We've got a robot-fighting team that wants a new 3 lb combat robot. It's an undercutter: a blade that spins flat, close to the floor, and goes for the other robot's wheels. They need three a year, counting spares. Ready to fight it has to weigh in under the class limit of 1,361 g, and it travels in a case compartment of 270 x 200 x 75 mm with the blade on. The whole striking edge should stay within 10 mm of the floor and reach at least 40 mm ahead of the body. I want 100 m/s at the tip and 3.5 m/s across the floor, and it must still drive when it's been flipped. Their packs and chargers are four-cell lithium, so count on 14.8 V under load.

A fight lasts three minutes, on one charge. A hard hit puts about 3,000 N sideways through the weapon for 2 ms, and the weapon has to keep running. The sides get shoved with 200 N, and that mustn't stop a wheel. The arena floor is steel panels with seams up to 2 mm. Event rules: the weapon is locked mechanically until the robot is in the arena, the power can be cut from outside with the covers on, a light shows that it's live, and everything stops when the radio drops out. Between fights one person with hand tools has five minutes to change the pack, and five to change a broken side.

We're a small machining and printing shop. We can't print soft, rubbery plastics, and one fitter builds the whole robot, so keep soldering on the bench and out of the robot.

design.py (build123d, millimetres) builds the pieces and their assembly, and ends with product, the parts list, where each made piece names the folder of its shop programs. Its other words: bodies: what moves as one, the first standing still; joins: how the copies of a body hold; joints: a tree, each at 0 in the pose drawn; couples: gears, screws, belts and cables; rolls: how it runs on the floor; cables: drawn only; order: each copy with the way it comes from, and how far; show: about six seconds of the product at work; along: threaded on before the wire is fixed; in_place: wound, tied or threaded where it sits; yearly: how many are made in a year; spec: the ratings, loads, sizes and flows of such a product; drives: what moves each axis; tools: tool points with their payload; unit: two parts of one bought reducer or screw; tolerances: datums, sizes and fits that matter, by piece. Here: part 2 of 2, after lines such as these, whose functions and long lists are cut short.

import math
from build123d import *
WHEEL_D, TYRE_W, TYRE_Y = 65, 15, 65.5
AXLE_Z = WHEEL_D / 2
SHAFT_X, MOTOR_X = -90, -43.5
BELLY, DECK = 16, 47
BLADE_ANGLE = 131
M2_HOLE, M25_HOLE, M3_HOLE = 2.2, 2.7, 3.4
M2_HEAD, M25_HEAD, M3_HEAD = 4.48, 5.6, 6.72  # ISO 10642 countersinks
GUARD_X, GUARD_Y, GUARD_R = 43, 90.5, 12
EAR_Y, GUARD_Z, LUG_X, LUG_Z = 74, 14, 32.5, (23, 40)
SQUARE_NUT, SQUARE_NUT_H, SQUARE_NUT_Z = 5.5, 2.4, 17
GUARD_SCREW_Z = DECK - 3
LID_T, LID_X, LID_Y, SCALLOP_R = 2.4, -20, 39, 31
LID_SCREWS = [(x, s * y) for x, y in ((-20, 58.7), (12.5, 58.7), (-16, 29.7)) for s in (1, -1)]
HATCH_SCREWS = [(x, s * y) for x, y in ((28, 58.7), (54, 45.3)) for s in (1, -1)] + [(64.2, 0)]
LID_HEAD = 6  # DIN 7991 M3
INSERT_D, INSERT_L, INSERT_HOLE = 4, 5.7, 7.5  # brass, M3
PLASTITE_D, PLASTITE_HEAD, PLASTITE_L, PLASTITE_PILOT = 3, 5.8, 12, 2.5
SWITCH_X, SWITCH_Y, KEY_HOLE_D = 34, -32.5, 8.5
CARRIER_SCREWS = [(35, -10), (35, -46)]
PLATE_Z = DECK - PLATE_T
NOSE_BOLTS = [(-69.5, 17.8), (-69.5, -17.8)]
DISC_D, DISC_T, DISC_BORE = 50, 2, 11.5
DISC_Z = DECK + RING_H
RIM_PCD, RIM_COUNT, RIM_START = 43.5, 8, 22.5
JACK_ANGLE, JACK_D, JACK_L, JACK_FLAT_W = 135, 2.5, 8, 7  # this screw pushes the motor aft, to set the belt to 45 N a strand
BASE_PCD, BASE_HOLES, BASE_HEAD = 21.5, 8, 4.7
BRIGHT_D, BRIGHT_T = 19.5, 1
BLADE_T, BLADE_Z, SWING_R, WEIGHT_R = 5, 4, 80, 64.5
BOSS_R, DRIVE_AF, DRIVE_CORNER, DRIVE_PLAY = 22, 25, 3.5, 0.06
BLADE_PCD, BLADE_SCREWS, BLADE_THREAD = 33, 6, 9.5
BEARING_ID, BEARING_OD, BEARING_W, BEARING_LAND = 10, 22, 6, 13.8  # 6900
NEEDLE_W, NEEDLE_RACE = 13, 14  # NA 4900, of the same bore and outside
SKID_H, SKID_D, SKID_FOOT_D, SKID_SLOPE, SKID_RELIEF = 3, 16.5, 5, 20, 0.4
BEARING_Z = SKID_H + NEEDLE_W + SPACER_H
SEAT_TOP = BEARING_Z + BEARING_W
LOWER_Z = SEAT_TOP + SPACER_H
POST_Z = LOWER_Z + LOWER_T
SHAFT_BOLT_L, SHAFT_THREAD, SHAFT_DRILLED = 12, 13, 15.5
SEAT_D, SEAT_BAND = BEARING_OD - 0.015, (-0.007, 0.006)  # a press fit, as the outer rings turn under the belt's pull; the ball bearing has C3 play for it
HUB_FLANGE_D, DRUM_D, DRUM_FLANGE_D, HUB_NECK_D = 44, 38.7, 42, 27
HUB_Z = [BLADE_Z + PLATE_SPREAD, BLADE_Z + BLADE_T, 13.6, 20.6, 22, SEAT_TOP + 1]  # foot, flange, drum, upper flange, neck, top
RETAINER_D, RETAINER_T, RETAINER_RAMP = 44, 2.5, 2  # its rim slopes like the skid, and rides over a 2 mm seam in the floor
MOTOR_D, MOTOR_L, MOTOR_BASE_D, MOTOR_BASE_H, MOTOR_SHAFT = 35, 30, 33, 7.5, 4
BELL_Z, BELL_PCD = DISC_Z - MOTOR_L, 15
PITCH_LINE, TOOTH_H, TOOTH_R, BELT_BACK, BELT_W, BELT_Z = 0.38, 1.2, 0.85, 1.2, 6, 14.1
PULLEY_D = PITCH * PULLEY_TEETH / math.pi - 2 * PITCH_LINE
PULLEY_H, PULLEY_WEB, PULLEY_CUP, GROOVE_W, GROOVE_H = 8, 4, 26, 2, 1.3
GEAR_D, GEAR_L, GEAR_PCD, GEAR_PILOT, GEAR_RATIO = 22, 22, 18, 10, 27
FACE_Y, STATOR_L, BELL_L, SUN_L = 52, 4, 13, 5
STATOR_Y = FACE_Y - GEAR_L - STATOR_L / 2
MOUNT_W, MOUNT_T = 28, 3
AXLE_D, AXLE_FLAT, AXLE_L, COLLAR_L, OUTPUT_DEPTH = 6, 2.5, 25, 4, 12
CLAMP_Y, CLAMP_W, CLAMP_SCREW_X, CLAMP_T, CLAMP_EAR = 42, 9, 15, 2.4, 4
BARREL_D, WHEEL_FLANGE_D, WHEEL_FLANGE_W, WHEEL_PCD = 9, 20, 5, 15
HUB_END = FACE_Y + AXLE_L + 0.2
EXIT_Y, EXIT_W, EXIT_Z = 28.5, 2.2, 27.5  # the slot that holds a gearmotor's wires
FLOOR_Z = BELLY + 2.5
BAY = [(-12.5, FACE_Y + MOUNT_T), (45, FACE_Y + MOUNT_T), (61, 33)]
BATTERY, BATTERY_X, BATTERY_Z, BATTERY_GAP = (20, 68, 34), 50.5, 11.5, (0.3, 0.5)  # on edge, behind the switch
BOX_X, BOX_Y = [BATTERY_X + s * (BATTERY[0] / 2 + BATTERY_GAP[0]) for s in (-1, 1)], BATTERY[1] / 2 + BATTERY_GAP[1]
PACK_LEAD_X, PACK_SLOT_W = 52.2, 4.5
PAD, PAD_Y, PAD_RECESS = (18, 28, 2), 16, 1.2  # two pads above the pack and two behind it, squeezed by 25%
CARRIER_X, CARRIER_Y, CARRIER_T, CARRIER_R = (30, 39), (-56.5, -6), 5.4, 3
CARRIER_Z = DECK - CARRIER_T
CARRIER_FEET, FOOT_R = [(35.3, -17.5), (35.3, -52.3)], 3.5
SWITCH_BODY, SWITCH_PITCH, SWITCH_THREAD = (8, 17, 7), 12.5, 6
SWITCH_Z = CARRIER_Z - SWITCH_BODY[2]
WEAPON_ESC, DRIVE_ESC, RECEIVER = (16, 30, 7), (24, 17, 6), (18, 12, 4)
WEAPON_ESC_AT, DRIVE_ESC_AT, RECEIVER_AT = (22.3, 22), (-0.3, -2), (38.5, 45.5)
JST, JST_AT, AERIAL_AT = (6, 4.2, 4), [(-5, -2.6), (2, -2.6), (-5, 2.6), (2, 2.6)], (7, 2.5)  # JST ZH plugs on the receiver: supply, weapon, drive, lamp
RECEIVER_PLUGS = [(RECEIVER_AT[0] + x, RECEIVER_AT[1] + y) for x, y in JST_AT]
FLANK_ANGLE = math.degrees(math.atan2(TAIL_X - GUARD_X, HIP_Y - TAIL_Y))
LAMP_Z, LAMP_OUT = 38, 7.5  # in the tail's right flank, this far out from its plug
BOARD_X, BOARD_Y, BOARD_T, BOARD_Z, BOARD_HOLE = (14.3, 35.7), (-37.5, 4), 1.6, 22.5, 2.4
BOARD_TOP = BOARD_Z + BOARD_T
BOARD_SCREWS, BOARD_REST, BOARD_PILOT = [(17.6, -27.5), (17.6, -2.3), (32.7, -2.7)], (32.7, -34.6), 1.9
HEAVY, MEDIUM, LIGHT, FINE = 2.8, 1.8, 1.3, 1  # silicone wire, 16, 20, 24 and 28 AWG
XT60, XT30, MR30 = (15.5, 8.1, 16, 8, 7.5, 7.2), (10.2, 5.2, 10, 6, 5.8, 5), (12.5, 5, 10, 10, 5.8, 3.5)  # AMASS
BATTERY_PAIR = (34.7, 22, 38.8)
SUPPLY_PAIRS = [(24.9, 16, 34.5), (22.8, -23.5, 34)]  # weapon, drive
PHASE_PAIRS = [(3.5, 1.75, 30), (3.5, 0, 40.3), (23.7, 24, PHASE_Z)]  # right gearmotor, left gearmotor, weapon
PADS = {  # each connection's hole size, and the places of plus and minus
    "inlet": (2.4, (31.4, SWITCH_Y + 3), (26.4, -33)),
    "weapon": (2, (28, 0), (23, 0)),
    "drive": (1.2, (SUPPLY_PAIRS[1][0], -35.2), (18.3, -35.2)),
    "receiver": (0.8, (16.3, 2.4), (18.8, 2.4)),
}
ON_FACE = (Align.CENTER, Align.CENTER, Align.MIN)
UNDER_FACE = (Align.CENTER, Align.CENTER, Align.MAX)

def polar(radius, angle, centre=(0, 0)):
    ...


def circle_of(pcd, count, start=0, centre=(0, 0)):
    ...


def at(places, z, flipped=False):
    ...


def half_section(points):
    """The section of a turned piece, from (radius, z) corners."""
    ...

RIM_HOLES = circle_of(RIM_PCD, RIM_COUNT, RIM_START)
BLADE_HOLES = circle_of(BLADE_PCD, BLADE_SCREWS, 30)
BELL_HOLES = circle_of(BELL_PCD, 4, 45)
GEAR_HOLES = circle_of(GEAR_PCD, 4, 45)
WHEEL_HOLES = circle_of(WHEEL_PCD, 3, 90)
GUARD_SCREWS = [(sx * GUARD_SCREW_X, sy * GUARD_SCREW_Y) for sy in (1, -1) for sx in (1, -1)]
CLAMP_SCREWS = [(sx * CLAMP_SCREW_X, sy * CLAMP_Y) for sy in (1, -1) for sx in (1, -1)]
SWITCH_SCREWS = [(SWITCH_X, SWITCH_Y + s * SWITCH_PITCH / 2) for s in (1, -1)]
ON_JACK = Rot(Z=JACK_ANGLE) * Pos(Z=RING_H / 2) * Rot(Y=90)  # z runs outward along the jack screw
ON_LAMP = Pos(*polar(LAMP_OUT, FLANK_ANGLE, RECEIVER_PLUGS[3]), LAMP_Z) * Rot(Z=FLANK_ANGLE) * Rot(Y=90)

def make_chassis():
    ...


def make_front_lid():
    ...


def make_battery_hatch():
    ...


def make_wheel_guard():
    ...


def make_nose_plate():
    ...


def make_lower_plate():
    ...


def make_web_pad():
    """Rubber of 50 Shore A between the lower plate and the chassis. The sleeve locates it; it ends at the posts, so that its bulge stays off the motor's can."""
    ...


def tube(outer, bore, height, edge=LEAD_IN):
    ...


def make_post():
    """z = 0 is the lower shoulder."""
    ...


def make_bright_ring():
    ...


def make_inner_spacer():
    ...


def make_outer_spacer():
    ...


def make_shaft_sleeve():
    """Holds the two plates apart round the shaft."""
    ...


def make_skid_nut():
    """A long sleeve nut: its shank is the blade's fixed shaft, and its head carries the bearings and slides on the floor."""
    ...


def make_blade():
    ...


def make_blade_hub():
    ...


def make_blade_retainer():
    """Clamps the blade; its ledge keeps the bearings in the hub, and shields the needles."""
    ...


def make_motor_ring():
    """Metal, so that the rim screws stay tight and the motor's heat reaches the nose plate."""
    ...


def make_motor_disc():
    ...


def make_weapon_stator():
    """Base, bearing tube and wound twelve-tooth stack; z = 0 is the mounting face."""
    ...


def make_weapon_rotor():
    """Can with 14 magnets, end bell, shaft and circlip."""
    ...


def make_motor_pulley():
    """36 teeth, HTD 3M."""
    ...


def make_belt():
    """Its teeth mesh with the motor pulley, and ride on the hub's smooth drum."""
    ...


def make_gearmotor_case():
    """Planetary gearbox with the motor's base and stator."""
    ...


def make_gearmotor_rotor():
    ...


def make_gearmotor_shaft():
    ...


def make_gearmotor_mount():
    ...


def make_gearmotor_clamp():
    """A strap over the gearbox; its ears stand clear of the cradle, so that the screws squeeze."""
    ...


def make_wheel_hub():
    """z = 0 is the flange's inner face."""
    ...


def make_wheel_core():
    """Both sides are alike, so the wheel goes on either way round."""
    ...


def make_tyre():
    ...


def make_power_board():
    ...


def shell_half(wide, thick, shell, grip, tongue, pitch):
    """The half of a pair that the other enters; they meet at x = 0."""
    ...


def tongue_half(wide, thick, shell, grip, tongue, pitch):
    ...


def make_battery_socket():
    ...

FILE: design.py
def make_battery_plug():
    return tongue_half(*XT60)


def make_supply_plug():
    return shell_half(*XT30)


def make_supply_socket():
    return tongue_half(*XT30)


def make_phase_socket():
    return shell_half(*MR30)


def make_phase_plug():
    return tongue_half(*MR30)


def make_receiver_plug():
    with BuildPart() as plug:
        Box(*JST, align=ON_FACE)
        Box(JST[0] - 1, JST[1] - 1, 2.3, align=UNDER_FACE)
    return plug.part


def sleeved(size, edge):
    """A bought unit in its shrink sleeve, standing on z = 0."""
    with BuildPart() as unit:
        Box(*size, align=ON_FACE)
        fillet(unit.edges(), edge)
    return unit.part


def make_battery():
    return sleeved(BATTERY, 2.5)


def make_weapon_controller():
    return sleeved(WEAPON_ESC, 1)


def make_drive_controller():
    return sleeved(DRIVE_ESC, 1)


def make_receiver():
    with BuildPart() as receiver:
        add(sleeved(RECEIVER, 0.8))
        with Locations(*at(JST_AT, RECEIVER[2])):
            Box(JST[0] - 1.04, JST[1] - 1.04, 2.5, align=UNDER_FACE, mode=Mode.SUBTRACT)
        with Locations((*AERIAL_AT, RECEIVER[2])):
            Cylinder(1.2 / 2, 22, align=ON_FACE)  # aerial, under the plastic hatch
    return receiver.part


def make_battery_pad():
    with BuildPart() as pad:
        with BuildSketch():
            RectangleRounded(*PAD[:2], 2)
        extrude(amount=PAD[2])
    return pad.part


def make_switch_carrier():
    """Stays in the chassis with the switch and its wires, and bears the hatch's front edge."""
    with BuildPart() as carrier:
        with BuildSketch():
            with Locations((sum(CARRIER_X) / 2, sum(CARRIER_Y) / 2)):
                RectangleRounded(CARRIER_X[1] - CARRIER_X[0], CARRIER_Y[1] - CARRIER_Y[0], CARRIER_R)
        extrude(amount=CARRIER_T)
        with Locations((SWITCH_X, SWITCH_Y)):
            Hole(5.6 / 2)
        with Locations(*at(CARRIER_SCREWS, CARRIER_T)):
            Hole(3.5 / 2)
        with Locations(*at(CARRIER_FEET, CARRIER_T)):
            CounterSinkHole(M3_HOLE / 2, PLASTITE_HEAD / 2, counter_sink_angle=90)
        with Locations(*at(SWITCH_SCREWS, CARRIER_T)):
            CounterSinkHole(M2_HOLE / 2, M2_HEAD / 2, counter_sink_angle=90)
    return carrier.part


def make_switch_body():
    """z = 0 is its mounting face."""
    with BuildPart() as body:
        Box(*SWITCH_BODY, align=UNDER_FACE)
        Hole(3 / 2, SWITCH_THREAD)
        with Locations((0, SWITCH_PITCH / 2), (0, -SWITCH_PITCH / 2)):
            Hole(2 / 2, SWITCH_THREAD)
    return body.part


def make_switch_screw():
    return cap_screw(3, 8, 5.2, 3, 2.5)


def make_lamp():
    with BuildPart() as lamp:
        Cylinder(3 / 2, 5.2, align=ON_FACE)
        fillet(lamp.edges().sort_by(Axis.Z)[-1], 1.4)
        Cylinder(3.8 / 2, 1, align=ON_FACE)
        with Locations((1.25, 0), (-1.25, 0)):
            Box(0.5, 0.5, 4, align=UNDER_FACE)
    return lamp.part


# Standard parts


def key_socket(top, across, depth):
    with BuildSketch(Plane.XY.offset(top - depth)) as socket:
        RegularPolygon(across / 2, 6, major_radius=False)
    return socket.sketch


def cap_screw(d, length, head, height, key):
    with BuildPart() as screw:
        Cylinder(head / 2, height, align=ON_FACE)
        fillet(screw.edges().sort_by(Axis.Z)[-1], d / 8)
        Cylinder(d / 2, length, align=UNDER_FACE)
        extrude(key_socket(height, key, d / 2), d / 2, mode=Mode.SUBTRACT)
    return screw.part


def button_screw(d, length, head, height, key):
    with BuildPart() as screw:
        Cylinder(head / 2, height, align=ON_FACE)
        fillet(screw.edges().sort_by(Axis.Z)[-1], height * 0.85)
        Cylinder(d / 2, length, align=UNDER_FACE)
        extrude(key_socket(height, key, height / 2), height / 2, mode=Mode.SUBTRACT)
    return screw.part


def countersunk_screw(d, length, head, key):
    with BuildPart() as screw:
        Cone(d / 2, head / 2, (head - d) / 2, align=UNDER_FACE)
        Cylinder(d / 2, length, align=UNDER_FACE)
        extrude(key_socket(0, key, 0.4 * d), 0.4 * d, mode=Mode.SUBTRACT)
    return screw.part


def make_motor_screw():
    with BuildPart() as screw:
        Cone(2.5 / 2, BASE_HEAD / 2, (BASE_HEAD - 2.5) / 2, align=UNDER_FACE)
        Cylinder(2.5 / 2, 6, align=UNDER_FACE)
        with PolarLocations(0, 2, 0, 180):
            Box(2.7, 0.6, 0.8, align=UNDER_FACE, mode=Mode.SUBTRACT)
    return screw.part


def hexagon(across, height):
    """A hexagon with its upper corners turned off."""
    with BuildPart() as head:
        with BuildSketch():
            RegularPolygon(across / 2, 6, major_radius=False)
        extrude(amount=height)
        Cone(0.48 * across + 1.7 * height, 0.48 * across, height, align=ON_FACE, mode=Mode.INTERSECT)
    return head.part


def make_shaft_bolt():
    with BuildPart() as bolt:
        add(hexagon(10, 5.8))
        revolve(half_section([(0, 0), (7.1, 0), (7.1, 1), (4.8, 2), (0, 2)]), Axis.Z)
        Cylinder(6 / 2, SHAFT_BOLT_L, align=UNDER_FACE)
        with Locations(Pos(Z=5.8)):
            Cylinder(3.3, 0.4, align=UNDER_FACE, mode=Mode.SUBTRACT)
    return bolt.part


def make_nose_nut():
    with BuildPart() as nut:
        add(hexagon(8, 4))
        Hole(5 / 2)
    return nut.part


def make_guard_nut():
    with BuildPart() as nut:
        Box(SQUARE_NUT, SQUARE_NUT, SQUARE_NUT_H, align=ON_FACE)
        Hole(3 / 2)
    return nut.part


def heat_set_insert(d, outer, length):
    with BuildPart() as insert:
        Cylinder(outer / 2, length, align=UNDER_FACE)
        Hole(d / 2)
    return insert.part


def set_screw(d, length, key):
    with BuildPart() as screw:
        Cylinder(d / 2, length, align=UNDER_FACE)
        extrude(key_socket(0, key, 1.2), 1.2, mode=Mode.SUBTRACT)
    return screw.part


ON_SHAFT = Pos(SHAFT_X, 0) * Rot(Z=BLADE_ANGLE)
ON_MOTOR = Pos(MOTOR_X, 0)
SIDES = [Rot(Z=180), Rot(Z=0)]  # left, right
ON_AXLES = [side * Pos(Z=AXLE_Z) * Rot(X=-90) for side in SIDES]
RECEIVER_TOP, LID_TOP = FLOOR_Z + RECEIVER[2], DECK + LID_T
UP, DOWN, AFT, AHEAD, RIGHT, LEFT = (0, 0, 1), (0, 0, -1), (1, 0, 0), (-1, 0, 0), (0, 1, 0), (0, -1, 0)
ON_BATTERY_PAIR = Plane(BATTERY_PAIR, LEFT, AFT).location
ON_SUPPLY_PAIRS = [Plane(place, RIGHT, flat).location for place, flat in zip(SUPPLY_PAIRS, (UP, AFT))]
ON_PHASE_PAIRS = [Plane(place, along, UP).location for place, along in zip(PHASE_PAIRS, (AHEAD, AHEAD, RIGHT))]
ON_PADS = [*[Pos(BATTERY_X, s * PAD_Y, DECK - PAD[2]) for s in (1, -1)],
           *[Plane((BOX_X[1] + PAD_RECESS, s * PAD_Y, BATTERY_Z + BATTERY[2] / 2), RIGHT, AHEAD).location for s in (1, -1)]]

if __name__ == "__main__":
    guard, post, spacer = make_wheel_guard(), make_post(), make_inner_spacer()
    case, rotor, axle = make_gearmotor_case(), make_gearmotor_rotor(), make_gearmotor_shaft()
    mount, clamp, wheel_hub, core, tyre = make_gearmotor_mount(), make_gearmotor_clamp(), make_wheel_hub(), make_wheel_core(), make_tyre()
    plastite = countersunk_screw(PLASTITE_D, PLASTITE_L, PLASTITE_HEAD, 2)
    small_screw = countersunk_screw(2, 6, M2_HEAD, 1.3)
    assembly = Compound(children=[
        Location() * make_chassis(),  # Chassis-1
        Pos(Z=DECK) * make_front_lid(),  # Front lid-1
        Pos(Z=DECK) * make_battery_hatch(),  # Battery hatch-1
        *[place * countersunk_screw(3, 8, LID_HEAD, 2) for place in at(LID_SCREWS + HATCH_SCREWS, LID_TOP)],  # Lid screw
        *[place * heat_set_insert(3, INSERT_D, INSERT_L) for place in at(LID_SCREWS + HATCH_SCREWS, DECK)],  # Lid insert
        *[side * Pos(Z=GUARD_Z) * guard for side in SIDES],  # Wheel guard
        *[place * cap_screw(3, 30, 5.5, 3, 2.5) for place in at(GUARD_SCREWS, GUARD_SCREW_Z)],  # Guard screw
        *[place * make_guard_nut() for place in at(GUARD_SCREWS, SQUARE_NUT_Z)],  # Guard nut
        Pos(Z=PLATE_Z) * make_nose_plate(),  # Nose plate-1
        Pos(Z=LOWER_Z) * make_lower_plate(),  # Lower plate-1
        Pos(Z=POST_Z) * make_web_pad(),  # Web pad-1
        *[place * post for place in at(NOSE_BOLTS, POST_Z)],  # Post
        *[place * button_screw(5, 25, 9.5, 2.75, 3) for place in at(NOSE_BOLTS, LOWER_Z, True)],  # Nose bolt
        *[place * tube(10, 5.3, 1, 0) for place in at(NOSE_BOLTS, DECK)],  # Nose washer
        *[place * Rot(Z=25) * make_nose_nut() for place in at(NOSE_BOLTS, DECK + 1)],  # Nose nut
        ON_SHAFT * Pos(Z=POST_Z) * make_shaft_sleeve(),  # Shaft sleeve-1
        ON_SHAFT * Pos(Z=DECK) * make_bright_ring(),  # Bright ring-1
        ON_SHAFT * Pos(Z=DECK + BRIGHT_T) * Rot(Z=-10) * make_shaft_bolt(),  # Shaft bolt-1
        Pos(SHAFT_X, 0) * make_skid_nut(),  # Skid nut-1
        *[ON_SHAFT * Pos(Z=z) * spacer for z in (SKID_H + NEEDLE_W, SEAT_TOP)],  # Inner spacer
        ON_SHAFT * Pos(Z=SKID_H) * tube(NEEDLE_RACE, BEARING_ID, NEEDLE_W, 0),  # Needle inner ring-1
        ON_SHAFT * Pos(Z=SKID_H) * tube(BEARING_OD, NEEDLE_RACE + 0.2, NEEDLE_W),  # Needle outer ring-1
        ON_SHAFT * Pos(Z=BEARING_Z) * tube(BEARING_LAND, BEARING_ID, BEARING_W, 0),  # Bearing inner ring-1
        ON_SHAFT * Pos(Z=BEARING_Z) * tube(BEARING_OD, BEARING_LAND + 0.2, BEARING_W),  # Bearing outer ring-1
        ON_SHAFT * Pos(Z=SKID_H + NEEDLE_W) * make_outer_spacer(),  # Outer spacer-1
        ON_SHAFT * make_blade_hub(),  # Blade hub-1
        ON_SHAFT * Pos(Z=BLADE_Z) * make_blade(),  # Blade-1
        ON_SHAFT * Pos(Z=BLADE_Z - RETAINER_T) * make_blade_retainer(),  # Blade retainer-1
        *[ON_SHAFT * place * countersunk_screw(3, 16, M3_HEAD, 2) for place in at(BLADE_HOLES, BLADE_Z - RETAINER_T, True)],  # Blade screw
        ON_MOTOR * Pos(Z=DECK) * make_motor_ring(),  # Motor ring-1
        ON_MOTOR * Pos(Z=DISC_Z) * make_motor_disc(),  # Motor disc-1
        *[ON_MOTOR * place * cap_screw(3, 10, 5.5, 2, 2) for place in at(RIM_HOLES, DISC_Z + DISC_T)],  # Rim screw
        ON_MOTOR * Pos(Z=DECK) * ON_JACK * Pos(Z=MOTOR_BASE_D / 2 + JACK_L) * set_screw(JACK_D, JACK_L, 1.3),  # Jack screw-1
        *[ON_MOTOR * place * make_motor_screw() for place in at(circle_of(BASE_PCD, 4, 45), DISC_Z + DISC_T)],  # Motor screw
        ON_MOTOR * Pos(Z=DISC_Z) * make_weapon_stator(),  # Weapon stator-1
        ON_MOTOR * Pos(Z=DISC_Z) * make_weapon_rotor(),  # Weapon rotor-1
        ON_MOTOR * Pos(Z=BELL_Z - PULLEY_H) * make_motor_pulley(),  # Motor pulley-1
        *[ON_MOTOR * place * cap_screw(2.5, 8, 4.5, 2.5, 2) for place in at(BELL_HOLES, BELL_Z - PULLEY_WEB, True)],  # Pulley screw
        ON_MOTOR * Pos(Z=BELT_Z) * make_belt(),  # Belt-1
        *[side * Pos(Z=FACE_Y) * case for side in ON_AXLES],  # Gearmotor case
        *[side * Pos(Z=FACE_Y) * rotor for side in ON_AXLES],  # Gearmotor rotor
        *[side * Pos(Z=FACE_Y) * axle for side in ON_AXLES],  # Gearmotor shaft
        *[side * Pos(Z=FACE_Y) * mount for side in ON_AXLES],  # Gearmotor mount
        *[side * place * small_screw for side in ON_AXLES for place in at(GEAR_HOLES, FACE_Y + MOUNT_T)],  # Mount screw
        *[side * Pos(0, CLAMP_Y, AXLE_Z) * clamp for side in SIDES],  # Gearmotor clamp
        *[place * plastite for place in at(CLAMP_SCREWS, AXLE_Z + CLAMP_EAR)],  # Clamp screw
        *[side * Pos(Z=TYRE_Y) * wheel_hub for side in ON_AXLES],  # Wheel hub
        *[side * Pos(0, -AXLE_FLAT - 6, TYRE_Y + WHEEL_FLANGE_W / 2) * Rot(X=90) * set_screw(3, 6, 1.5) for side in ON_AXLES],  # Set screw
        *[side * Pos(Z=HUB_END) * tube(9, 3.2, 0.8, 0) for side in ON_AXLES],  # End washer
        *[side * Pos(Z=HUB_END + 0.8) * button_screw(3, 6, 5.7, 1.65, 2) for side in ON_AXLES],  # End screw
        *[side * Pos(Z=TYRE_Y) * core for side in ON_AXLES],  # Wheel core
        *[side * Pos(Z=TYRE_Y) * tyre for side in ON_AXLES],  # Tyre
        *[side * place * cap_screw(2.5, 10, 4.5, 2.5, 2) for side in ON_AXLES for place in at(WHEEL_HOLES, TYRE_Y + TYRE_W - WHEEL_FLANGE_W)],  # Core screw
        Pos(Z=BOARD_Z) * make_power_board(),  # Power board-1
        *[place * button_screw(2.2, 6.5, 4.2, 1.8, 1.3) for place in at(BOARD_SCREWS, BOARD_TOP)],  # Board screw
        ON_BATTERY_PAIR * make_battery_socket(),  # Battery socket-1
        ON_BATTERY_PAIR * make_battery_plug(),  # Battery plug-1
        Pos(BATTERY_X, 0, BATTERY_Z) * make_battery(),  # Battery-1
        *[place * make_battery_pad() for place in ON_PADS],  # Battery pad
        Pos(*WEAPON_ESC_AT, FLOOR_Z) * make_weapon_controller(),  # Weapon controller-1
        Pos(*DRIVE_ESC_AT, FLOOR_Z) * make_drive_controller(),  # Drive controller-1
        Pos(*RECEIVER_AT, FLOOR_Z) * make_receiver(),  # Receiver-1
        *[place * make_receiver_plug() for place in at(RECEIVER_PLUGS, RECEIVER_TOP)],  # Receiver plug
        *[place * make_supply_socket() for place in ON_SUPPLY_PAIRS],  # Supply socket
        *[place * make_supply_plug() for place in ON_SUPPLY_PAIRS],  # Supply plug
        *[place * make_phase_socket() for place in ON_PHASE_PAIRS],  # Phase socket
        *[place * make_phase_plug() for place in ON_PHASE_PAIRS],  # Phase plug
        ON_LAMP * make_lamp(),  # Lamp-1
        Pos(Z=CARRIER_Z) * make_switch_carrier(),  # Switch carrier-1
        *[place * plastite for place in at(CARRIER_FEET, DECK)],  # Foot screw
        *[place * heat_set_insert(2.5, 3.5, 4) for place in at(CARRIER_SCREWS, DECK)],  # Carrier insert
        *[place * countersunk_screw(2.5, 6, M25_HEAD, 1.5) for place in at(CARRIER_SCREWS, LID_TOP)],  # Carrier screw
        Pos(SWITCH_X, SWITCH_Y, CARRIER_Z) * make_switch_body(),  # Switch body-1
        Pos(SWITCH_X, SWITCH_Y, DECK - 3) * make_switch_screw(),  # Switch contact-1
        *[place * countersunk_screw(2, 10, M2_HEAD, 1.3) for place in at(SWITCH_SCREWS, DECK)],  # Switch screw
    ])


def lead(d, colour, *way):
    """A silicone wire on the frame, through these corners, each rounded to a little over three diameters."""
    way = [Vector(p) for p in way]
    heads = [(b - a).normalized() for a, b in zip(way, way[1:])]
    through = [(way[0], heads[0])]
    for corner, before, after in zip(way[1:], heads, heads[1:]):
        run = 3.1 * d * math.tan(math.radians(before.get_angle(after)) / 2)
        through += [(corner - before * run, before), (corner + after * run, after)]
    through.append((way[-1], heads[-1]))
    return {"d": d, "finish": f"{colour} rubber", "through": [["frame", list(p), list(h)] for p, h in through]}


def pad(name, pole, z=BOARD_TOP):
    return (*PADS[name][1 + pole], z)


def pole(place, plug, end, k):
    """Where a wire leaves a pair of plugs: at its "shell" or its "grip", k pitches from the middle."""
    return tuple((place * Pos(plug[2] if end == "shell" else -plug[3], k * plug[5])).position)


# Ways of the wires
POLES, JST_TOP = ["red", "black"], RECEIVER_TOP + JST[2]
LOOP_X, LOOP_Y, LOOP_Z = (28.3, 25.2), -52.9, 42.9  # the battery pigtail's slack, red and black
SWITCH_IN = (PADS["inlet"][1][0], SWITCH_Y - 3)
WEAPON_ESC_TOP, DRIVE_ESC_TOP = FLOOR_Z + WEAPON_ESC[2], FLOOR_Z + DRIVE_ESC[2]


def battery_leads():
    """From the pack to its plug; from the socket, in a loop that lets the pair out of the hatch, to switch and board."""
    bight, flat = BATTERY[1] / 2 + 9, BOARD_TOP + HEAVY / 2
    red, black = (pole(ON_BATTERY_PAIR, XT60, "shell", k) for k in (0.5, -0.5))
    return [
        *[lead(HEAVY, colour, (PACK_LEAD_X, BATTERY[1] / 2, z), (PACK_LEAD_X, bight, z), (x, bight, z), (x, y, z))
          for colour, (x, y, z) in zip(POLES, (pole(ON_BATTERY_PAIR, XT60, "grip", k) for k in (0.5, -0.5)))],
        lead(HEAVY, "red", red, (red[0], 2, red[2]), (LOOP_X[0], -6, red[2]), (LOOP_X[0], -14, red[2]), (LOOP_X[0], -26, LOOP_Z), (LOOP_X[0], LOOP_Y, LOOP_Z),
             (SWITCH_IN[0], LOOP_Y, flat), (*SWITCH_IN, flat), (*SWITCH_IN, SWITCH_Z)),
        lead(HEAVY, "black", black, (black[0], 0.5, black[2]), (LOOP_X[1], -7, LOOP_Z), (LOOP_X[1], LOOP_Y, LOOP_Z), (pad("inlet", 1)[0], LOOP_Y, flat), pad("inlet", 1, flat)),
        lead(HEAVY, "red", pad("inlet", 0, SWITCH_Z), pad("inlet", 0))]


def weapon_leads():
    """From the board by an XT30 to the controller, and on by an MR30 and under the nose plate to the motor."""
    end, wires = WEAPON_ESC_AT[1] + WEAPON_ESC[1] / 2, []
    for n, k in enumerate((-0.5, 0.5)):
        grip, (x, y, z) = (pole(ON_SUPPLY_PAIRS[0], XT30, half, k) for half in ("grip", "shell"))
        wires += [lead(HEAVY, POLES[n], pad("weapon", n), pad("weapon", n, z), grip), lead(HEAVY, POLES[n], (x, y, z), (x, end - 2.3, z), (x, end - 2.3, WEAPON_ESC_TOP))]
    for k in (-1, 0, 1):
        grip, (x, y, z) = (pole(ON_PHASE_PAIRS[2], MR30, half, k) for half in ("grip", "shell"))
        low = FLOOR_Z + WEAPON_ESC[2] / 2
        wires += [lead(HEAVY, "blue", (x, end, low), (x, end + 11, low), (x, end + 11, z), (x, y, z)),
                  lead(HEAVY, "blue", grip, (x, 3 * k, z), (MOTOR_X + math.sqrt((MOTOR_BASE_D / 2) ** 2 - (3 * k) ** 2), 3 * k, z))]
    return wires


def drive_leads():
    """From the board by an XT30 to the controller, and on by an MR30 and through the shroud's slot to each gearmotor."""
    lane, front, wires = -7.8, BAY[0][0] + 1.9, []
    for n, (k, down) in enumerate(((-0.5, 6), (0.5, 2.5))):
        grip, (x, y, z) = (pole(ON_SUPPLY_PAIRS[1], XT30, half, k) for half in ("grip", "shell"))
        wires += [lead(MEDIUM, POLES[n], pad("drive", n), (x, pad("drive", n)[1], z), grip),
                  lead(MEDIUM, POLES[n], (x, y, z), (x, lane, z), (down, lane, z), (down, lane, DRIVE_ESC_TOP))]
    for side, place in zip((1, -1), ON_PHASE_PAIRS):
        for k in (-1, 0, 1):
            grip, (x, y, z) = (pole(place, MR30, half, side * k) for half in ("grip", "shell"))
            turn, level = grip[0] + 5.6 + 1.4 * k, z + 1.4 * k - 1.2 * (side < 0)
            base = math.sqrt((GEAR_D / 2 - 1) ** 2 - (level - AXLE_Z) ** 2)
            wires += [lead(LIGHT, "blue", (front, y, DRIVE_ESC_TOP), (front, y, z), (x, y, z)),
                      lead(LIGHT, "blue", grip, (turn, y, z), (turn, side * EXIT_Y, level), (base, side * EXIT_Y, level))]
    return wires


def receiver_leads():
    """Supply, both signals and the lamp."""
    (sx, sy), (wx, wy), (dx, dy), lamp = RECEIVER_PLUGS
    weapon, drive, low = WEAPON_ESC_AT[0] + WEAPON_ESC[0] / 2, DRIVE_ESC_AT[0] + DRIVE_ESC[0] / 2, FLOOR_Z + 2.5
    return [
        *[lead(FINE, POLES[k], pad("receiver", k), pad("receiver", k, z), (sx + shift, pad("receiver", k)[1], z), (sx + shift, sy, 29.8), (sx + shift, sy, JST_TOP))
          for k, (shift, z) in enumerate([(0.6, 28.4), (-0.6, 27.3)])],
        lead(LIGHT, "white", (weapon, 16, 24.3), (35.2, 16, 24.3), (35.2, 38.6, 31), (wx, wy, 31), (wx, wy, JST_TOP)),
        lead(1.6, "white", (drive, 5.4, low), (32.6, 5.4, low), (32.6, 24, low), (31.3, 39, 32), (dx, dy, 32), (dx, dy, JST_TOP)),
        *[lead(FINE, POLES[k], (*polar(shift, FLANK_ANGLE, lamp), JST_TOP), (*polar(shift, FLANK_ANGLE, lamp), z), (*polar(LAMP_OUT - 4, FLANK_ANGLE, lamp), z))
          for k, (shift, z) in enumerate([(-0.8, LAMP_Z + 1.25), (0.35, LAMP_Z - 1.25)])]]


# Ratings
VOLTS, CUT_OFF, WEAPON_KV, DRIVE_KV = 14.8, 12, 1100, 2300  # the pack under load, and where the controllers stop
WEAPON_AMPS, DRIVE_AMPS = (15, 28), (3, 6)  # rated, and the controller's limit
BELT_RATIO = (DRUM_D + 2 * (TOOTH_H + PITCH_LINE)) / (PULLEY_D + 2 * PITCH_LINE)


def drive(joint, by, kv, amps, ratio, efficiency):
    rated, peak = (round(60 / (2 * math.pi * kv) * a * ratio * efficiency, 2) for a in amps)
    return {"joint": joint, "by": by, "rated": rated, "peak": peak, "speed": round(6 * kv * VOLTS / ratio), "brake": False}


def copies(name, *numbers):
    return [f"{name}-{n}" for n in numbers]


def made(name, material, finish, **more):
    return {name: {"folder": name.lower().replace(" ", "_"), "material": material, "finish": finish, **more}}


def thread(male, d, pitch, start, end):
    return {"male": male, "d": d, "pitch": pitch, "from": list(start), "to": list(end)}


def tapped(d, pitch, places, start, end):
    return [thread(False, d, pitch, (x, y, start), (x, y, end)) for x, y in places]


def put(names, way, travel=45):
    return {"put": names, "from": list(way), "travel": travel}


OUTWARD = {1: LEFT, 2: RIGHT}
WHEELS = {1: "left", 2: "right"}
FRONT_NUMBERS, HATCH_NUMBERS = range(1, len(LID_SCREWS) + 1), range(len(LID_SCREWS) + 1, len(LID_SCREWS + HATCH_SCREWS) + 1)
WEAPON_MOTOR = "brushless outrunner motor 3530, 1100 rpm/V, 14.8 V, 400 W"
GEARMOTOR = "brushless planetary gearbox motor 22 mm, 27:1, 2300 rpm/V, 14.8 V, 90 W"
SWITCH = "screw-operated main power switch 40 A"
NEEDLE = "needle roller bearing NA 4900, 10 x 22 x 13"
PLASTITE = {"bought": "countersunk thread-forming screw for plastics 3x12", "material": "steel", "finish": "blackened steel", "grams": 0.6,
            "threads": [thread(True, PLASTITE_D, -1.2, (0, 0, -1.4), (0, 0, -PLASTITE_L))]}

def drive_steps(n):
    return [
        {"group": f"{WHEELS[n]} drive", "steps": [
            {"put": [f"Gearmotor {part}-{n}" for part in ("case", "rotor", "shaft")]},
            put([f"Gearmotor mount-{n}"], OUTWARD[n], 30),
            put(copies("Mount screw", *range(4 * n - 3, 4 * n + 1)), OUTWARD[n], 30)]},
        put([f"@{WHEELS[n]} drive"], UP),
        put([f"Wheel hub-{n}"], OUTWARD[n]),
        put([f"End washer-{n}"], OUTWARD[n]),
        put([f"End screw-{n}"], OUTWARD[n]),
        put([f"Set screw-{n}"], UP),
        {"group": f"{WHEELS[n]} tyre", "steps": [{"put": [f"Wheel core-{n}"]}, put([f"Tyre-{n}"], OUTWARD[n], 20)]},  # moulded on
        put([f"@{WHEELS[n]} tyre"], OUTWARD[n]),
        put(copies("Core screw", *range(3 * n - 2, 3 * n + 1)), OUTWARD[n])]


def guard_steps(n, rear, front):
    return [
        {"group": f"{WHEELS[n]} guard", "steps": [{"put": [f"Wheel guard-{n}"]}, put([f"Guard nut-{rear}"], (1, 0, 0), 10), put([f"Guard nut-{front}"], (-1, 0, 0), 10)]},
        put([f"@{WHEELS[n]} guard"], OUTWARD[n], 25),
        put(copies("Guard screw", rear, front), UP)]


def pair_steps(shell, tongue, place):
    """Two plugs are pushed together in the hand, and laid into the bay."""
    return [{"group": f"{shell} pair", "steps": [{"put": [shell]}, put([tongue], [round(v) for v in -Plane(place).x_dir], 10)]}, put([f"@{shell} pair"], UP)]


product = {
    "name": "3 lb undercutter combat robot",
    "yearly": 3,
    "pieces": {
        **made("Chassis", "PA12", "#0b55b4 plastic"),
        **made("Front lid", "PA12", "#262829 plastic"),
        **made("Battery hatch", "PA12", "#262829 plastic"),
        **made("Wheel guard", "PA12", "#2e2f2e plastic"),
        **made("Nose plate", "aluminium 6061-T6", "#121314 anodised"),
        **made("Lower plate", "alloy steel 42CrMo4", "steel"),
        **made("Web pad", "rubber NR", "black rubber"),
        **made("Post", "alloy steel 42CrMo4", "steel"),
        **made("Shaft sleeve", "alloy steel 42CrMo4", "steel"),
        **made("Bright ring", "stainless steel 304", "stainless steel"),
        **made("Skid nut", "alloy steel 42CrMo4", "steel"),
        **made("Inner spacer", "alloy steel 42CrMo4", "steel"),
        **made("Outer spacer", "alloy steel 42CrMo4", "steel"),
        **made("Blade hub", "aluminium 7075-T6", "aluminium"),
        **made("Blade", "wear steel 450 HB", "steel"),
        **made("Blade retainer", "aluminium 7075-T6", "aluminium"),
        **made("Motor ring", "aluminium 6061-T6", "#121314 anodised"),
        **made("Motor disc", "aluminium 7075-T6", "aluminium"),
        **made("Motor pulley", "aluminium 6061-T6", "aluminium"),
        **made("Gearmotor mount", "aluminium 7075-T6", "aluminium"),
        **made("Gearmotor clamp", "PA12", "#2e2f2e plastic"),
        **made("Wheel hub", "aluminium 7075-T6", "aluminium"),
        **made("Wheel core", "PA12", "#1b1b1c plastic"),
        **made("Tyre", "rubber NR", "black rubber"),
        **made("Power board", "FR4", "green plastic"),
        **made("Battery pad", "foam", "grey foam"),
        **made("Switch carrier", "PA12", "#262829 plastic"),
        "Lid screw": {"bought": "countersunk socket screw DIN 7991 M3x8", "material": "steel", "finish": "blackened steel", "grams": 0.5, "threads": [thread(True, 3, 0.5, (0, 0, -1.5), (0, 0, -8))]},
        "Lid insert": {"bought": "INSERT M3x5.7"},
        "Clamp screw": PLASTITE,
        "Foot screw": PLASTITE,
        "Guard screw": {"bought": "ISO4762 M3x30", "finish": "blackened steel"},
        "Guard nut": {"bought": "square nut M3, 5.5 x 2.4", "material": "steel", "finish": "zinc steel", "grams": 0.4, "threads": tapped(3, 0.5, [(0, 0)], 0, SQUARE_NUT_H)},
        "Nose bolt": {"bought": "ISO7380 M5x25", "finish": "zinc steel"},
        "Nose washer": {"bought": "ISO7089 M5", "finish": "zinc steel"},
        "Nose nut": {"bought": "hexagon nut DIN 934 M5, class 10", "material": "steel", "finish": "zinc steel", "grams": 1.2, "threads": tapped(5, 0.8, [(0, 0)], 0, 4)},
        "Shaft bolt": {"bought": "hexagon flange bolt DIN 6921 M6x12, 10.9", "material": "steel", "finish": "blackened steel", "grams": 6.5, "threads": [thread(True, 6, 1, (0, 0, -1), (0, 0, -SHAFT_BOLT_L))]},
        "Needle inner ring": {"bought": NEEDLE, "material": "steel", "finish": "steel", "grams": 7},
        "Needle outer ring": {"bought": NEEDLE, "material": "steel", "finish": "steel", "grams": 16},
        "Bearing inner ring": {"bought": "BEARING 6900 2RS C3", "finish": "steel"},
        "Bearing outer ring": {"bought": "BEARING 6900 2RS C3", "finish": "steel"},
        "Blade screw": {"bought": "ISO10642 M3x16", "finish": "blackened steel"},
        "Rim screw": {"bought": "low head socket screw DIN 7984 M3x10", "material": "steel", "finish": "blackened steel", "grams": 0.8, "threads": [thread(True, 3, 0.5, (0, 0, 0), (0, 0, -10))]},
        "Jack screw": {"bought": "ISO4026 M2.5x8", "finish": "blackened steel"},
        "Motor screw": {"bought": "countersunk screw ISO 7046 M2.5x6", "material": "stainless steel", "finish": "stainless steel", "grams": 0.3, "threads": [thread(True, 2.5, 0.45, (0, 0, -1.1), (0, 0, -6))]},
        "Weapon stator": {"bought": WEAPON_MOTOR, "material": "aluminium", "finish": "#5a564c paint", "grams": 48, "threads": tapped(2.5, 0.45, circle_of(BASE_PCD, 4, 45), 0, -5.5)},
        "Weapon rotor": {"bought": WEAPON_MOTOR, "material": "steel", "finish": "steel", "grams": 40, "threads": tapped(2.5, 0.45, BELL_HOLES, -MOTOR_L, 5 - MOTOR_L)},
        "Pulley screw": {"bought": "ISO4762 M2.5x8", "finish": "blackened steel"},
        "Belt": {"bought": "timing belt HTD 213-3M, 6 wide", "material": "rubber", "finish": "black rubber", "grams": 3},
        "Gearmotor case": {"bought": GEARMOTOR, "material": "steel", "finish": "steel", "grams": 38, "threads": tapped(2, 0.4, GEAR_HOLES, 0, -5)},
        "Gearmotor rotor": {"bought": GEARMOTOR, "material": "steel", "finish": "#b02820 paint", "grams": 9},
        "Gearmotor shaft": {"bought": GEARMOTOR, "material": "steel", "finish": "steel", "grams": 8, "threads": tapped(3, 0.5, [(0, 0)], AXLE_L, AXLE_L - 7)},
        "Mount screw": {"bought": "ISO10642 M2x6", "finish": "blackened steel"},
        "Set screw": {"bought": "ISO4026 M3x6", "finish": "blackened steel"},
        "End washer": {"bought": "large washer ISO 7093 M3", "material": "steel", "finish": "blackened steel", "grams": 0.4},
        "End screw": {"bought": "ISO7380 M3x6", "finish": "blackened steel"},
        "Core screw": {"bought": "ISO4762 M2.5x10", "finish": "blackened steel"},
        "Board screw": {"bought": "TAPPING 2.2x6.5"},
        "Battery socket": {"bought": "connector XT60-M, 30 A continuous, 60 A peak", "material": "PA6", "finish": "yellow plastic", "grams": 3.5},
        "Battery plug": {"bought": "connector XT60-F, 30 A continuous, 60 A peak", "material": "PA6", "finish": "yellow plastic", "grams": 3.5},
        "Battery": {"bought": "lithium polymer battery pack, LiHV 4S 15.2 V 1100 mAh 60C", "finish": "#30343c plastic", "grams": 92},
        "Supply socket": {"bought": "connector XT30U-F, 15 A continuous, 30 A peak", "material": "PA6", "finish": "yellow plastic", "grams": 1},
        "Supply plug": {"bought": "connector XT30U-M, 15 A continuous, 30 A peak", "material": "PA6", "finish": "yellow plastic", "grams": 1},
        "Weapon controller": {"bought": "brushless speed controller 45 A, 14.8 V, sleeved", "finish": "#c8c8c8 plastic", "grams": 14},
        "Drive controller": {"bought": "dual brushless speed controller 2 x 15 A, 14.8 V, sleeved", "finish": "#b02820 plastic", "grams": 10},
        "Receiver": {"bought": "radio receiver 2.4 GHz, 4 channels, 5 V, with failsafe", "finish": "#203050 plastic", "grams": 2},
        "Receiver plug": {"bought": "connector JST ZH plug, 3 poles", "material": "PA6", "finish": "white plastic", "grams": 0.1},
        "Phase socket": {"bought": "connector MR30-F, 30 A", "material": "PA6", "finish": "yellow plastic", "grams": 1.5},
        "Phase plug": {"bought": "connector MR30-M, 30 A", "material": "PA6", "finish": "yellow plastic", "grams": 1.5},
        "Lamp": {"bought": "LED lamp 3 mm, 5 V 10 mA, with built-in resistor", "finish": "green plastic", "grams": 0.2},
        "Carrier insert": {"bought": "INSERT M2.5x4"},
        "Carrier screw": {"bought": "ISO10642 M2.5x6", "finish": "zinc steel"},
        "Switch body": {"bought": SWITCH, "material": "PA6", "finish": "black plastic", "grams": 2,
                        "threads": tapped(2, 0.4, [(0, SWITCH_PITCH / 2), (0, -SWITCH_PITCH / 2)], 0, -SWITCH_THREAD) + tapped(3, 0.5, [(0, 0)], 0, -SWITCH_THREAD)},
        "Switch contact": {"bought": SWITCH, "material": "stainless steel", "finish": "stainless steel", "grams": 0.7, "threads": [thread(True, 3, 0.5, (0, 0, 0), (0, 0, -8))]},
        "Switch screw": {"bought": "ISO10642 M2x10", "finish": "blackened steel"},
    },
    "bodies": {
        "frame": ["Chassis-1"],
        "blade": ["Blade-1", "Blade hub-1", "Blade retainer-1", "Outer spacer-1", "Bearing outer ring-1", "Needle outer ring-1", *copies("Blade screw", *range(1, BLADE_SCREWS + 1))],
        "weapon rotor": ["Weapon rotor-1", "Motor pulley-1", *copies("Pulley screw", 1, 2, 3, 4)],
        **{f"{side} wheel": [f"{name}-{n}" for name in ("Tyre", "Wheel core", "Wheel hub", "Gearmotor shaft", "Set screw", "End washer", "End screw")]
           + copies("Core screw", *range(3 * n - 2, 3 * n + 1)) for n, side in WHEELS.items()},
        **{f"{side} rotor": [f"Gearmotor rotor-{n}"] for n, side in WHEELS.items()},
    },
    # Every screw in a metal thread but the lids' is set with medium thread locker; the joins leave it out
    "joins": [
        *[[ring, "Blade hub-1", "press"] for ring in ("Bearing outer ring-1", "Needle outer ring-1")],
        *[[post, "Chassis-1", "press"] for post in copies("Post", 1, 2)],
        *[[f"Tyre-{n}", f"Wheel core-{n}", "overmould"] for n in WHEELS],
        *[[f"Guard nut-{n}", f"Wheel guard-{2 if n < 3 else 1}", "press"] for n in (1, 2, 3, 4)],
        # Inserts are knurled and melted in
        *[[f"Carrier insert-{n}", "Switch carrier-1", "press"] for n in (1, 2)],
        *[[insert, "Chassis-1", "press"] for insert in copies("Lid insert", *FRONT_NUMBERS, *HATCH_NUMBERS)],
        *[[f"{name}-1", "Chassis-1", "glue"] for name in ("Weapon controller", "Drive controller", "Receiver")],  # double-sided tape
        ["Lamp-1", "Chassis-1", "glue"],
        *[[f"Battery pad-{n}", "Battery hatch-1" if n < 3 else "Chassis-1", "glue"] for n in (1, 2, 3, 4)],
        ["Battery plug-1", "Battery socket-1", "press"],
        *[[f"Supply plug-{n}", f"Supply socket-{n}", "press"] for n in (1, 2)],
        *[[f"Phase plug-{n}", f"Phase socket-{n}", "press"] for n in (1, 2, 3)],
        *[[plug, "Receiver-1", "press"] for plug in copies("Receiver plug", 1, 2, 3, 4)],
    ],
    "joints": [
        {"name": "blade", "type": "hinge", "on": "frame", "moves": "blade", "at": [SHAFT_X, 0, BLADE_Z + BLADE_T / 2], "axis": [0, 0, 1]},
        {"name": "weapon rotor", "type": "hinge", "on": "frame", "moves": "weapon rotor", "at": [MOTOR_X, 0, BELL_Z], "axis": [0, 0, 1]},
        *[{"name": f"{side} {part}", "type": "hinge", "on": "frame", "moves": f"{side} {part}", "at": [0, OUTWARD[n][1] * y, AXLE_Z], "axis": [0, -1, 0]}
          for n, side in WHEELS.items() for part, y in (("wheel", TYRE_Y + TYRE_W / 2), ("rotor", STATOR_Y))],
    ],
    "couples": [
        {"follows": "weapon rotor", "drive": "blade", "between": ["Motor pulley-1", "Blade hub-1"], "belt": "Belt-1"},  # the drum is smooth: it holds three times the motor's torque, and slips on a hit
        *[{"follows": f"{side} rotor", "drive": f"{side} wheel", "ratio": GEAR_RATIO, "between": [f"Gearmotor rotor-{n}", f"Gearmotor shaft-{n}"], "unit": True} for n, side in WHEELS.items()],
    ],
    "drives": [  # speeds are unloaded
        drive("blade", ["Weapon stator-1", "Weapon rotor-1"], WEAPON_KV, WEAPON_AMPS, BELT_RATIO, 0.95),
        *[drive(f"{side} wheel", [f"Gearmotor case-{n}", f"Gearmotor rotor-{n}"], DRIVE_KV, DRIVE_AMPS, GEAR_RATIO, 0.75) for n, side in WHEELS.items()],
    ],
    "tools": [{"on": "Blade-1", "at": [*polar(SWING_R, BLADE_ANGLE, (SHAFT_X, 0)), BLADE_Z + BLADE_T / 2], "payload_kg": 0}],
    "rolls": {"along": [-1, 0, 0], "wheels": [[f"{side} wheel", f"Tyre-{n}"] for n, side in WHEELS.items()]},
    # Supply rails
    #   Battery rail: the 4S pack, 15.2 V (17.4 full), 66 A; by 16 AWG and the XT60 (30 A, 60 A peak) to the main switch.
    #   Switched rail: 21 A rated, 40 A for the two seconds of a spin-up, through the power board's 40 A fuse, which opens only on a short.
    #     The main switch is the stop: it cuts the board, all three drives and the receiver.
    #   5 V rail: the board's 78L05, 100 mA, for the receiver and the lamp.
    # Loads
    #   Weapon motor, 15 A rated, 28 A peak: weapon controller (45 A), two 16 AWG in by an XT30, three 16 AWG phases by an MR30 and under the nose plate.
    #   Gearmotors, each 3 A rated, 6 A peak: drive controller (2 x 15 A), two 20 AWG in by an XT30, three 24 AWG phases each by an MR30.
    #   Receiver, 30 mA: channels 1 and 2 by a three-core lead to the drive controller, channel 3 by a two-core lead to the weapon controller.
    #   Lamp, 10 mA: on the supply pins of the receiver's spare channel.
    # A hard fight takes 0.7 of the pack's 1.1 Ah: ten spin-ups 0.16, the blade's air drag at 9 A for 160 s 0.4, both drives at tyre slip 0.15.
    # The motors are sensorless and brake through their controllers, which stop them when the signal is lost or the pack falls to 12 V.
    # The pack has no protection board of its own: it is unplugged after each fight and charged outside.
    # There is no fan. The tyres slip at 0.13 N m, where a gearmotor takes 1.5 A and loses about 5 W: 33 K in a fight, before the vents help.
    # The gearmotors' 90 W is for bursts; the bay could not shed its losses for long.
    # Board, switch and their pigtails are soldered on the bench, as one harness; all else plugs into it, so nothing is soldered in the robot.
    "cables": [*battery_leads(), *weapon_leads(), *drive_leads(), *receiver_leads()],
    "order": [
        {"put": ["Chassis-1"]},
        put(copies("Lid insert", *FRONT_NUMBERS, *HATCH_NUMBERS), UP, 10),
        {"put": copies("Battery pad", 3, 4), "path": [[-5, 0, 0], [0, 0, 40]]},
        put(copies("Post", 1, 2), DOWN),
        # The motor goes into the nose plate from below, as its wires lie under that plate
        {"group": "nose", "steps": [
            {"put": ["Nose plate-1"]},
            put(["Motor ring-1"], UP, 10),
            put(["Motor disc-1"], UP, 10),
            put(copies("Rim screw", *range(1, RIM_COUNT + 1)), UP, 15),
            put(["Weapon stator-1", "Weapon rotor-1"], DOWN, 15),
            put(copies("Motor screw", 1, 2, 3, 4), UP, 10),
            put(["Jack screw-1"], (*polar(1, JACK_ANGLE), 0), 15),
            put(["Motor pulley-1"], DOWN, 15),
            put(copies("Pulley screw", 1, 2, 3, 4), DOWN, 15)]},
        put(["@nose"], UP),
        put(["Shaft sleeve-1"], DOWN),
        put(["Web pad-1"], DOWN),
        put(["Lower plate-1"], DOWN),
        put(copies("Nose bolt", 1, 2), DOWN),
        put(copies("Nose washer", 1, 2), UP),
        put(copies("Nose nut", 1, 2), UP),
        *drive_steps(1),
        *drive_steps(2),
        put(copies("Gearmotor clamp", 1, 2), UP),
        put(copies("Clamp screw", 1, 2, 3, 4), UP),
        put(["Weapon controller-1", "Drive controller-1", "Receiver-1"], UP),
        {"put": ["Lamp-1"], "path": [[*polar(-6, FLANK_ANGLE), 0], [0, 0, 20]]},
        {"group": "switch", "steps": [
            {"put": ["Switch carrier-1"]},
            put(copies("Carrier insert", 1, 2), UP, 10),
            put(["Switch body-1", "Switch contact-1"], DOWN, 15),
            put(copies("Switch screw", 1, 2), UP, 15)]},
        put(["Power board-1"], UP),
        put(["@switch"], UP),  # with the board, to which it is wired
        put(copies("Board screw", 1, 2, 3), UP),
        put(copies("Foot screw", 1, 2), UP),
        put(copies("Receiver plug", 1, 2, 3, 4), UP),
        *[step for n, place in enumerate(ON_SUPPLY_PAIRS, 1) for step in pair_steps(f"Supply plug-{n}", f"Supply socket-{n}", place)],
        *[step for n, place in enumerate(ON_PHASE_PAIRS, 1) for step in pair_steps(f"Phase socket-{n}", f"Phase plug-{n}", place)],
        {"group": "blade", "steps": [
            {"put": ["Blade hub-1"]},
            put(["Bearing inner ring-1", "Bearing outer ring-1"], DOWN, 25),
            put(["Outer spacer-1", "Inner spacer-1"], DOWN, 25),
            put(["Needle inner ring-1", "Needle outer ring-1"], DOWN, 25),
            put(["Blade-1"], DOWN, 15),
            put(["Blade retainer-1"], DOWN, 15),
            put(copies("Blade screw", *range(1, BLADE_SCREWS + 1)), DOWN, 20),
            put(["Skid nut-1"], DOWN, 50),
            put(["Inner spacer-2"], UP, 30),
            {"put": ["Belt-1"], "in_place": "wound"}]},  # an endless belt, looped over the drum's flange
        put(["@blade"], DOWN),
        put(["Bright ring-1"], UP),
        put(["Shaft bolt-1"], UP, 20),  # then the rim screws are eased, the jack screw tensions the belt, and they are tightened
        *guard_steps(1, 3, 4),
        *guard_steps(2, 1, 2),
        put(["Front lid-1"], UP),
        put(copies("Lid screw", *FRONT_NUMBERS), UP),
        # From here on, a change of battery: only the hatch comes off, and no wire hangs on it
        put(["Battery-1"], UP),
        *pair_steps("Battery socket-1", "Battery plug-1", ON_BATTERY_PAIR),
        {"group": "hatch", "steps": [{"put": ["Battery hatch-1"]}, put(copies("Battery pad", 1, 2), DOWN, 15)]},
        put(["@hatch"], UP),
        put([*copies("Lid screw", *HATCH_NUMBERS), *copies("Carrier screw", 1, 2)], UP),
    ],
    "show": [
        {"move": {"blade": 720}, "seconds": 1.5},
        {"move": {"blade": 2160, "roll": 200}, "seconds": 2, "steady": True},
        {"move": {"blade": 3240, "roll": 0}, "seconds": 1.5, "steady": True},
        {"move": {"blade": 3600}, "seconds": 1},
    ],
    "tolerances": {"Blade hub": {"datums": [[DRUM_D / 2, 0, HUB_Z[1]], [SEAT_D / 2, 0, BEARING_Z]],
                                 "features": [{"at": [SEAT_D / 2, 0, BEARING_Z], "size": list(SEAT_BAND), "ra": 0.8}]}},
    "spec": {
        "grams": 1350,
        "volts": VOLTS,
        "run_hours": 3 / 60,  # a fight
        "loads": [
            # A hit of 6 N s, taken as steady over 2 ms
            {"on": "Blade hub-1", "newtons": 3000, "way": [1, 0, 0], "at": [SHAFT_X - DRIVE_AF / 2, 0, BLADE_Z + BLADE_T / 2]},
            # A shove. A weapon's blow bends the guard onto the tyre, and the guard is then changed: two screws
            {"on": "Wheel guard-1", "newtons": 200, "way": [0, 1, 0], "at": [0, -GUARD_Y, AXLE_Z]},
        ],
    },
}
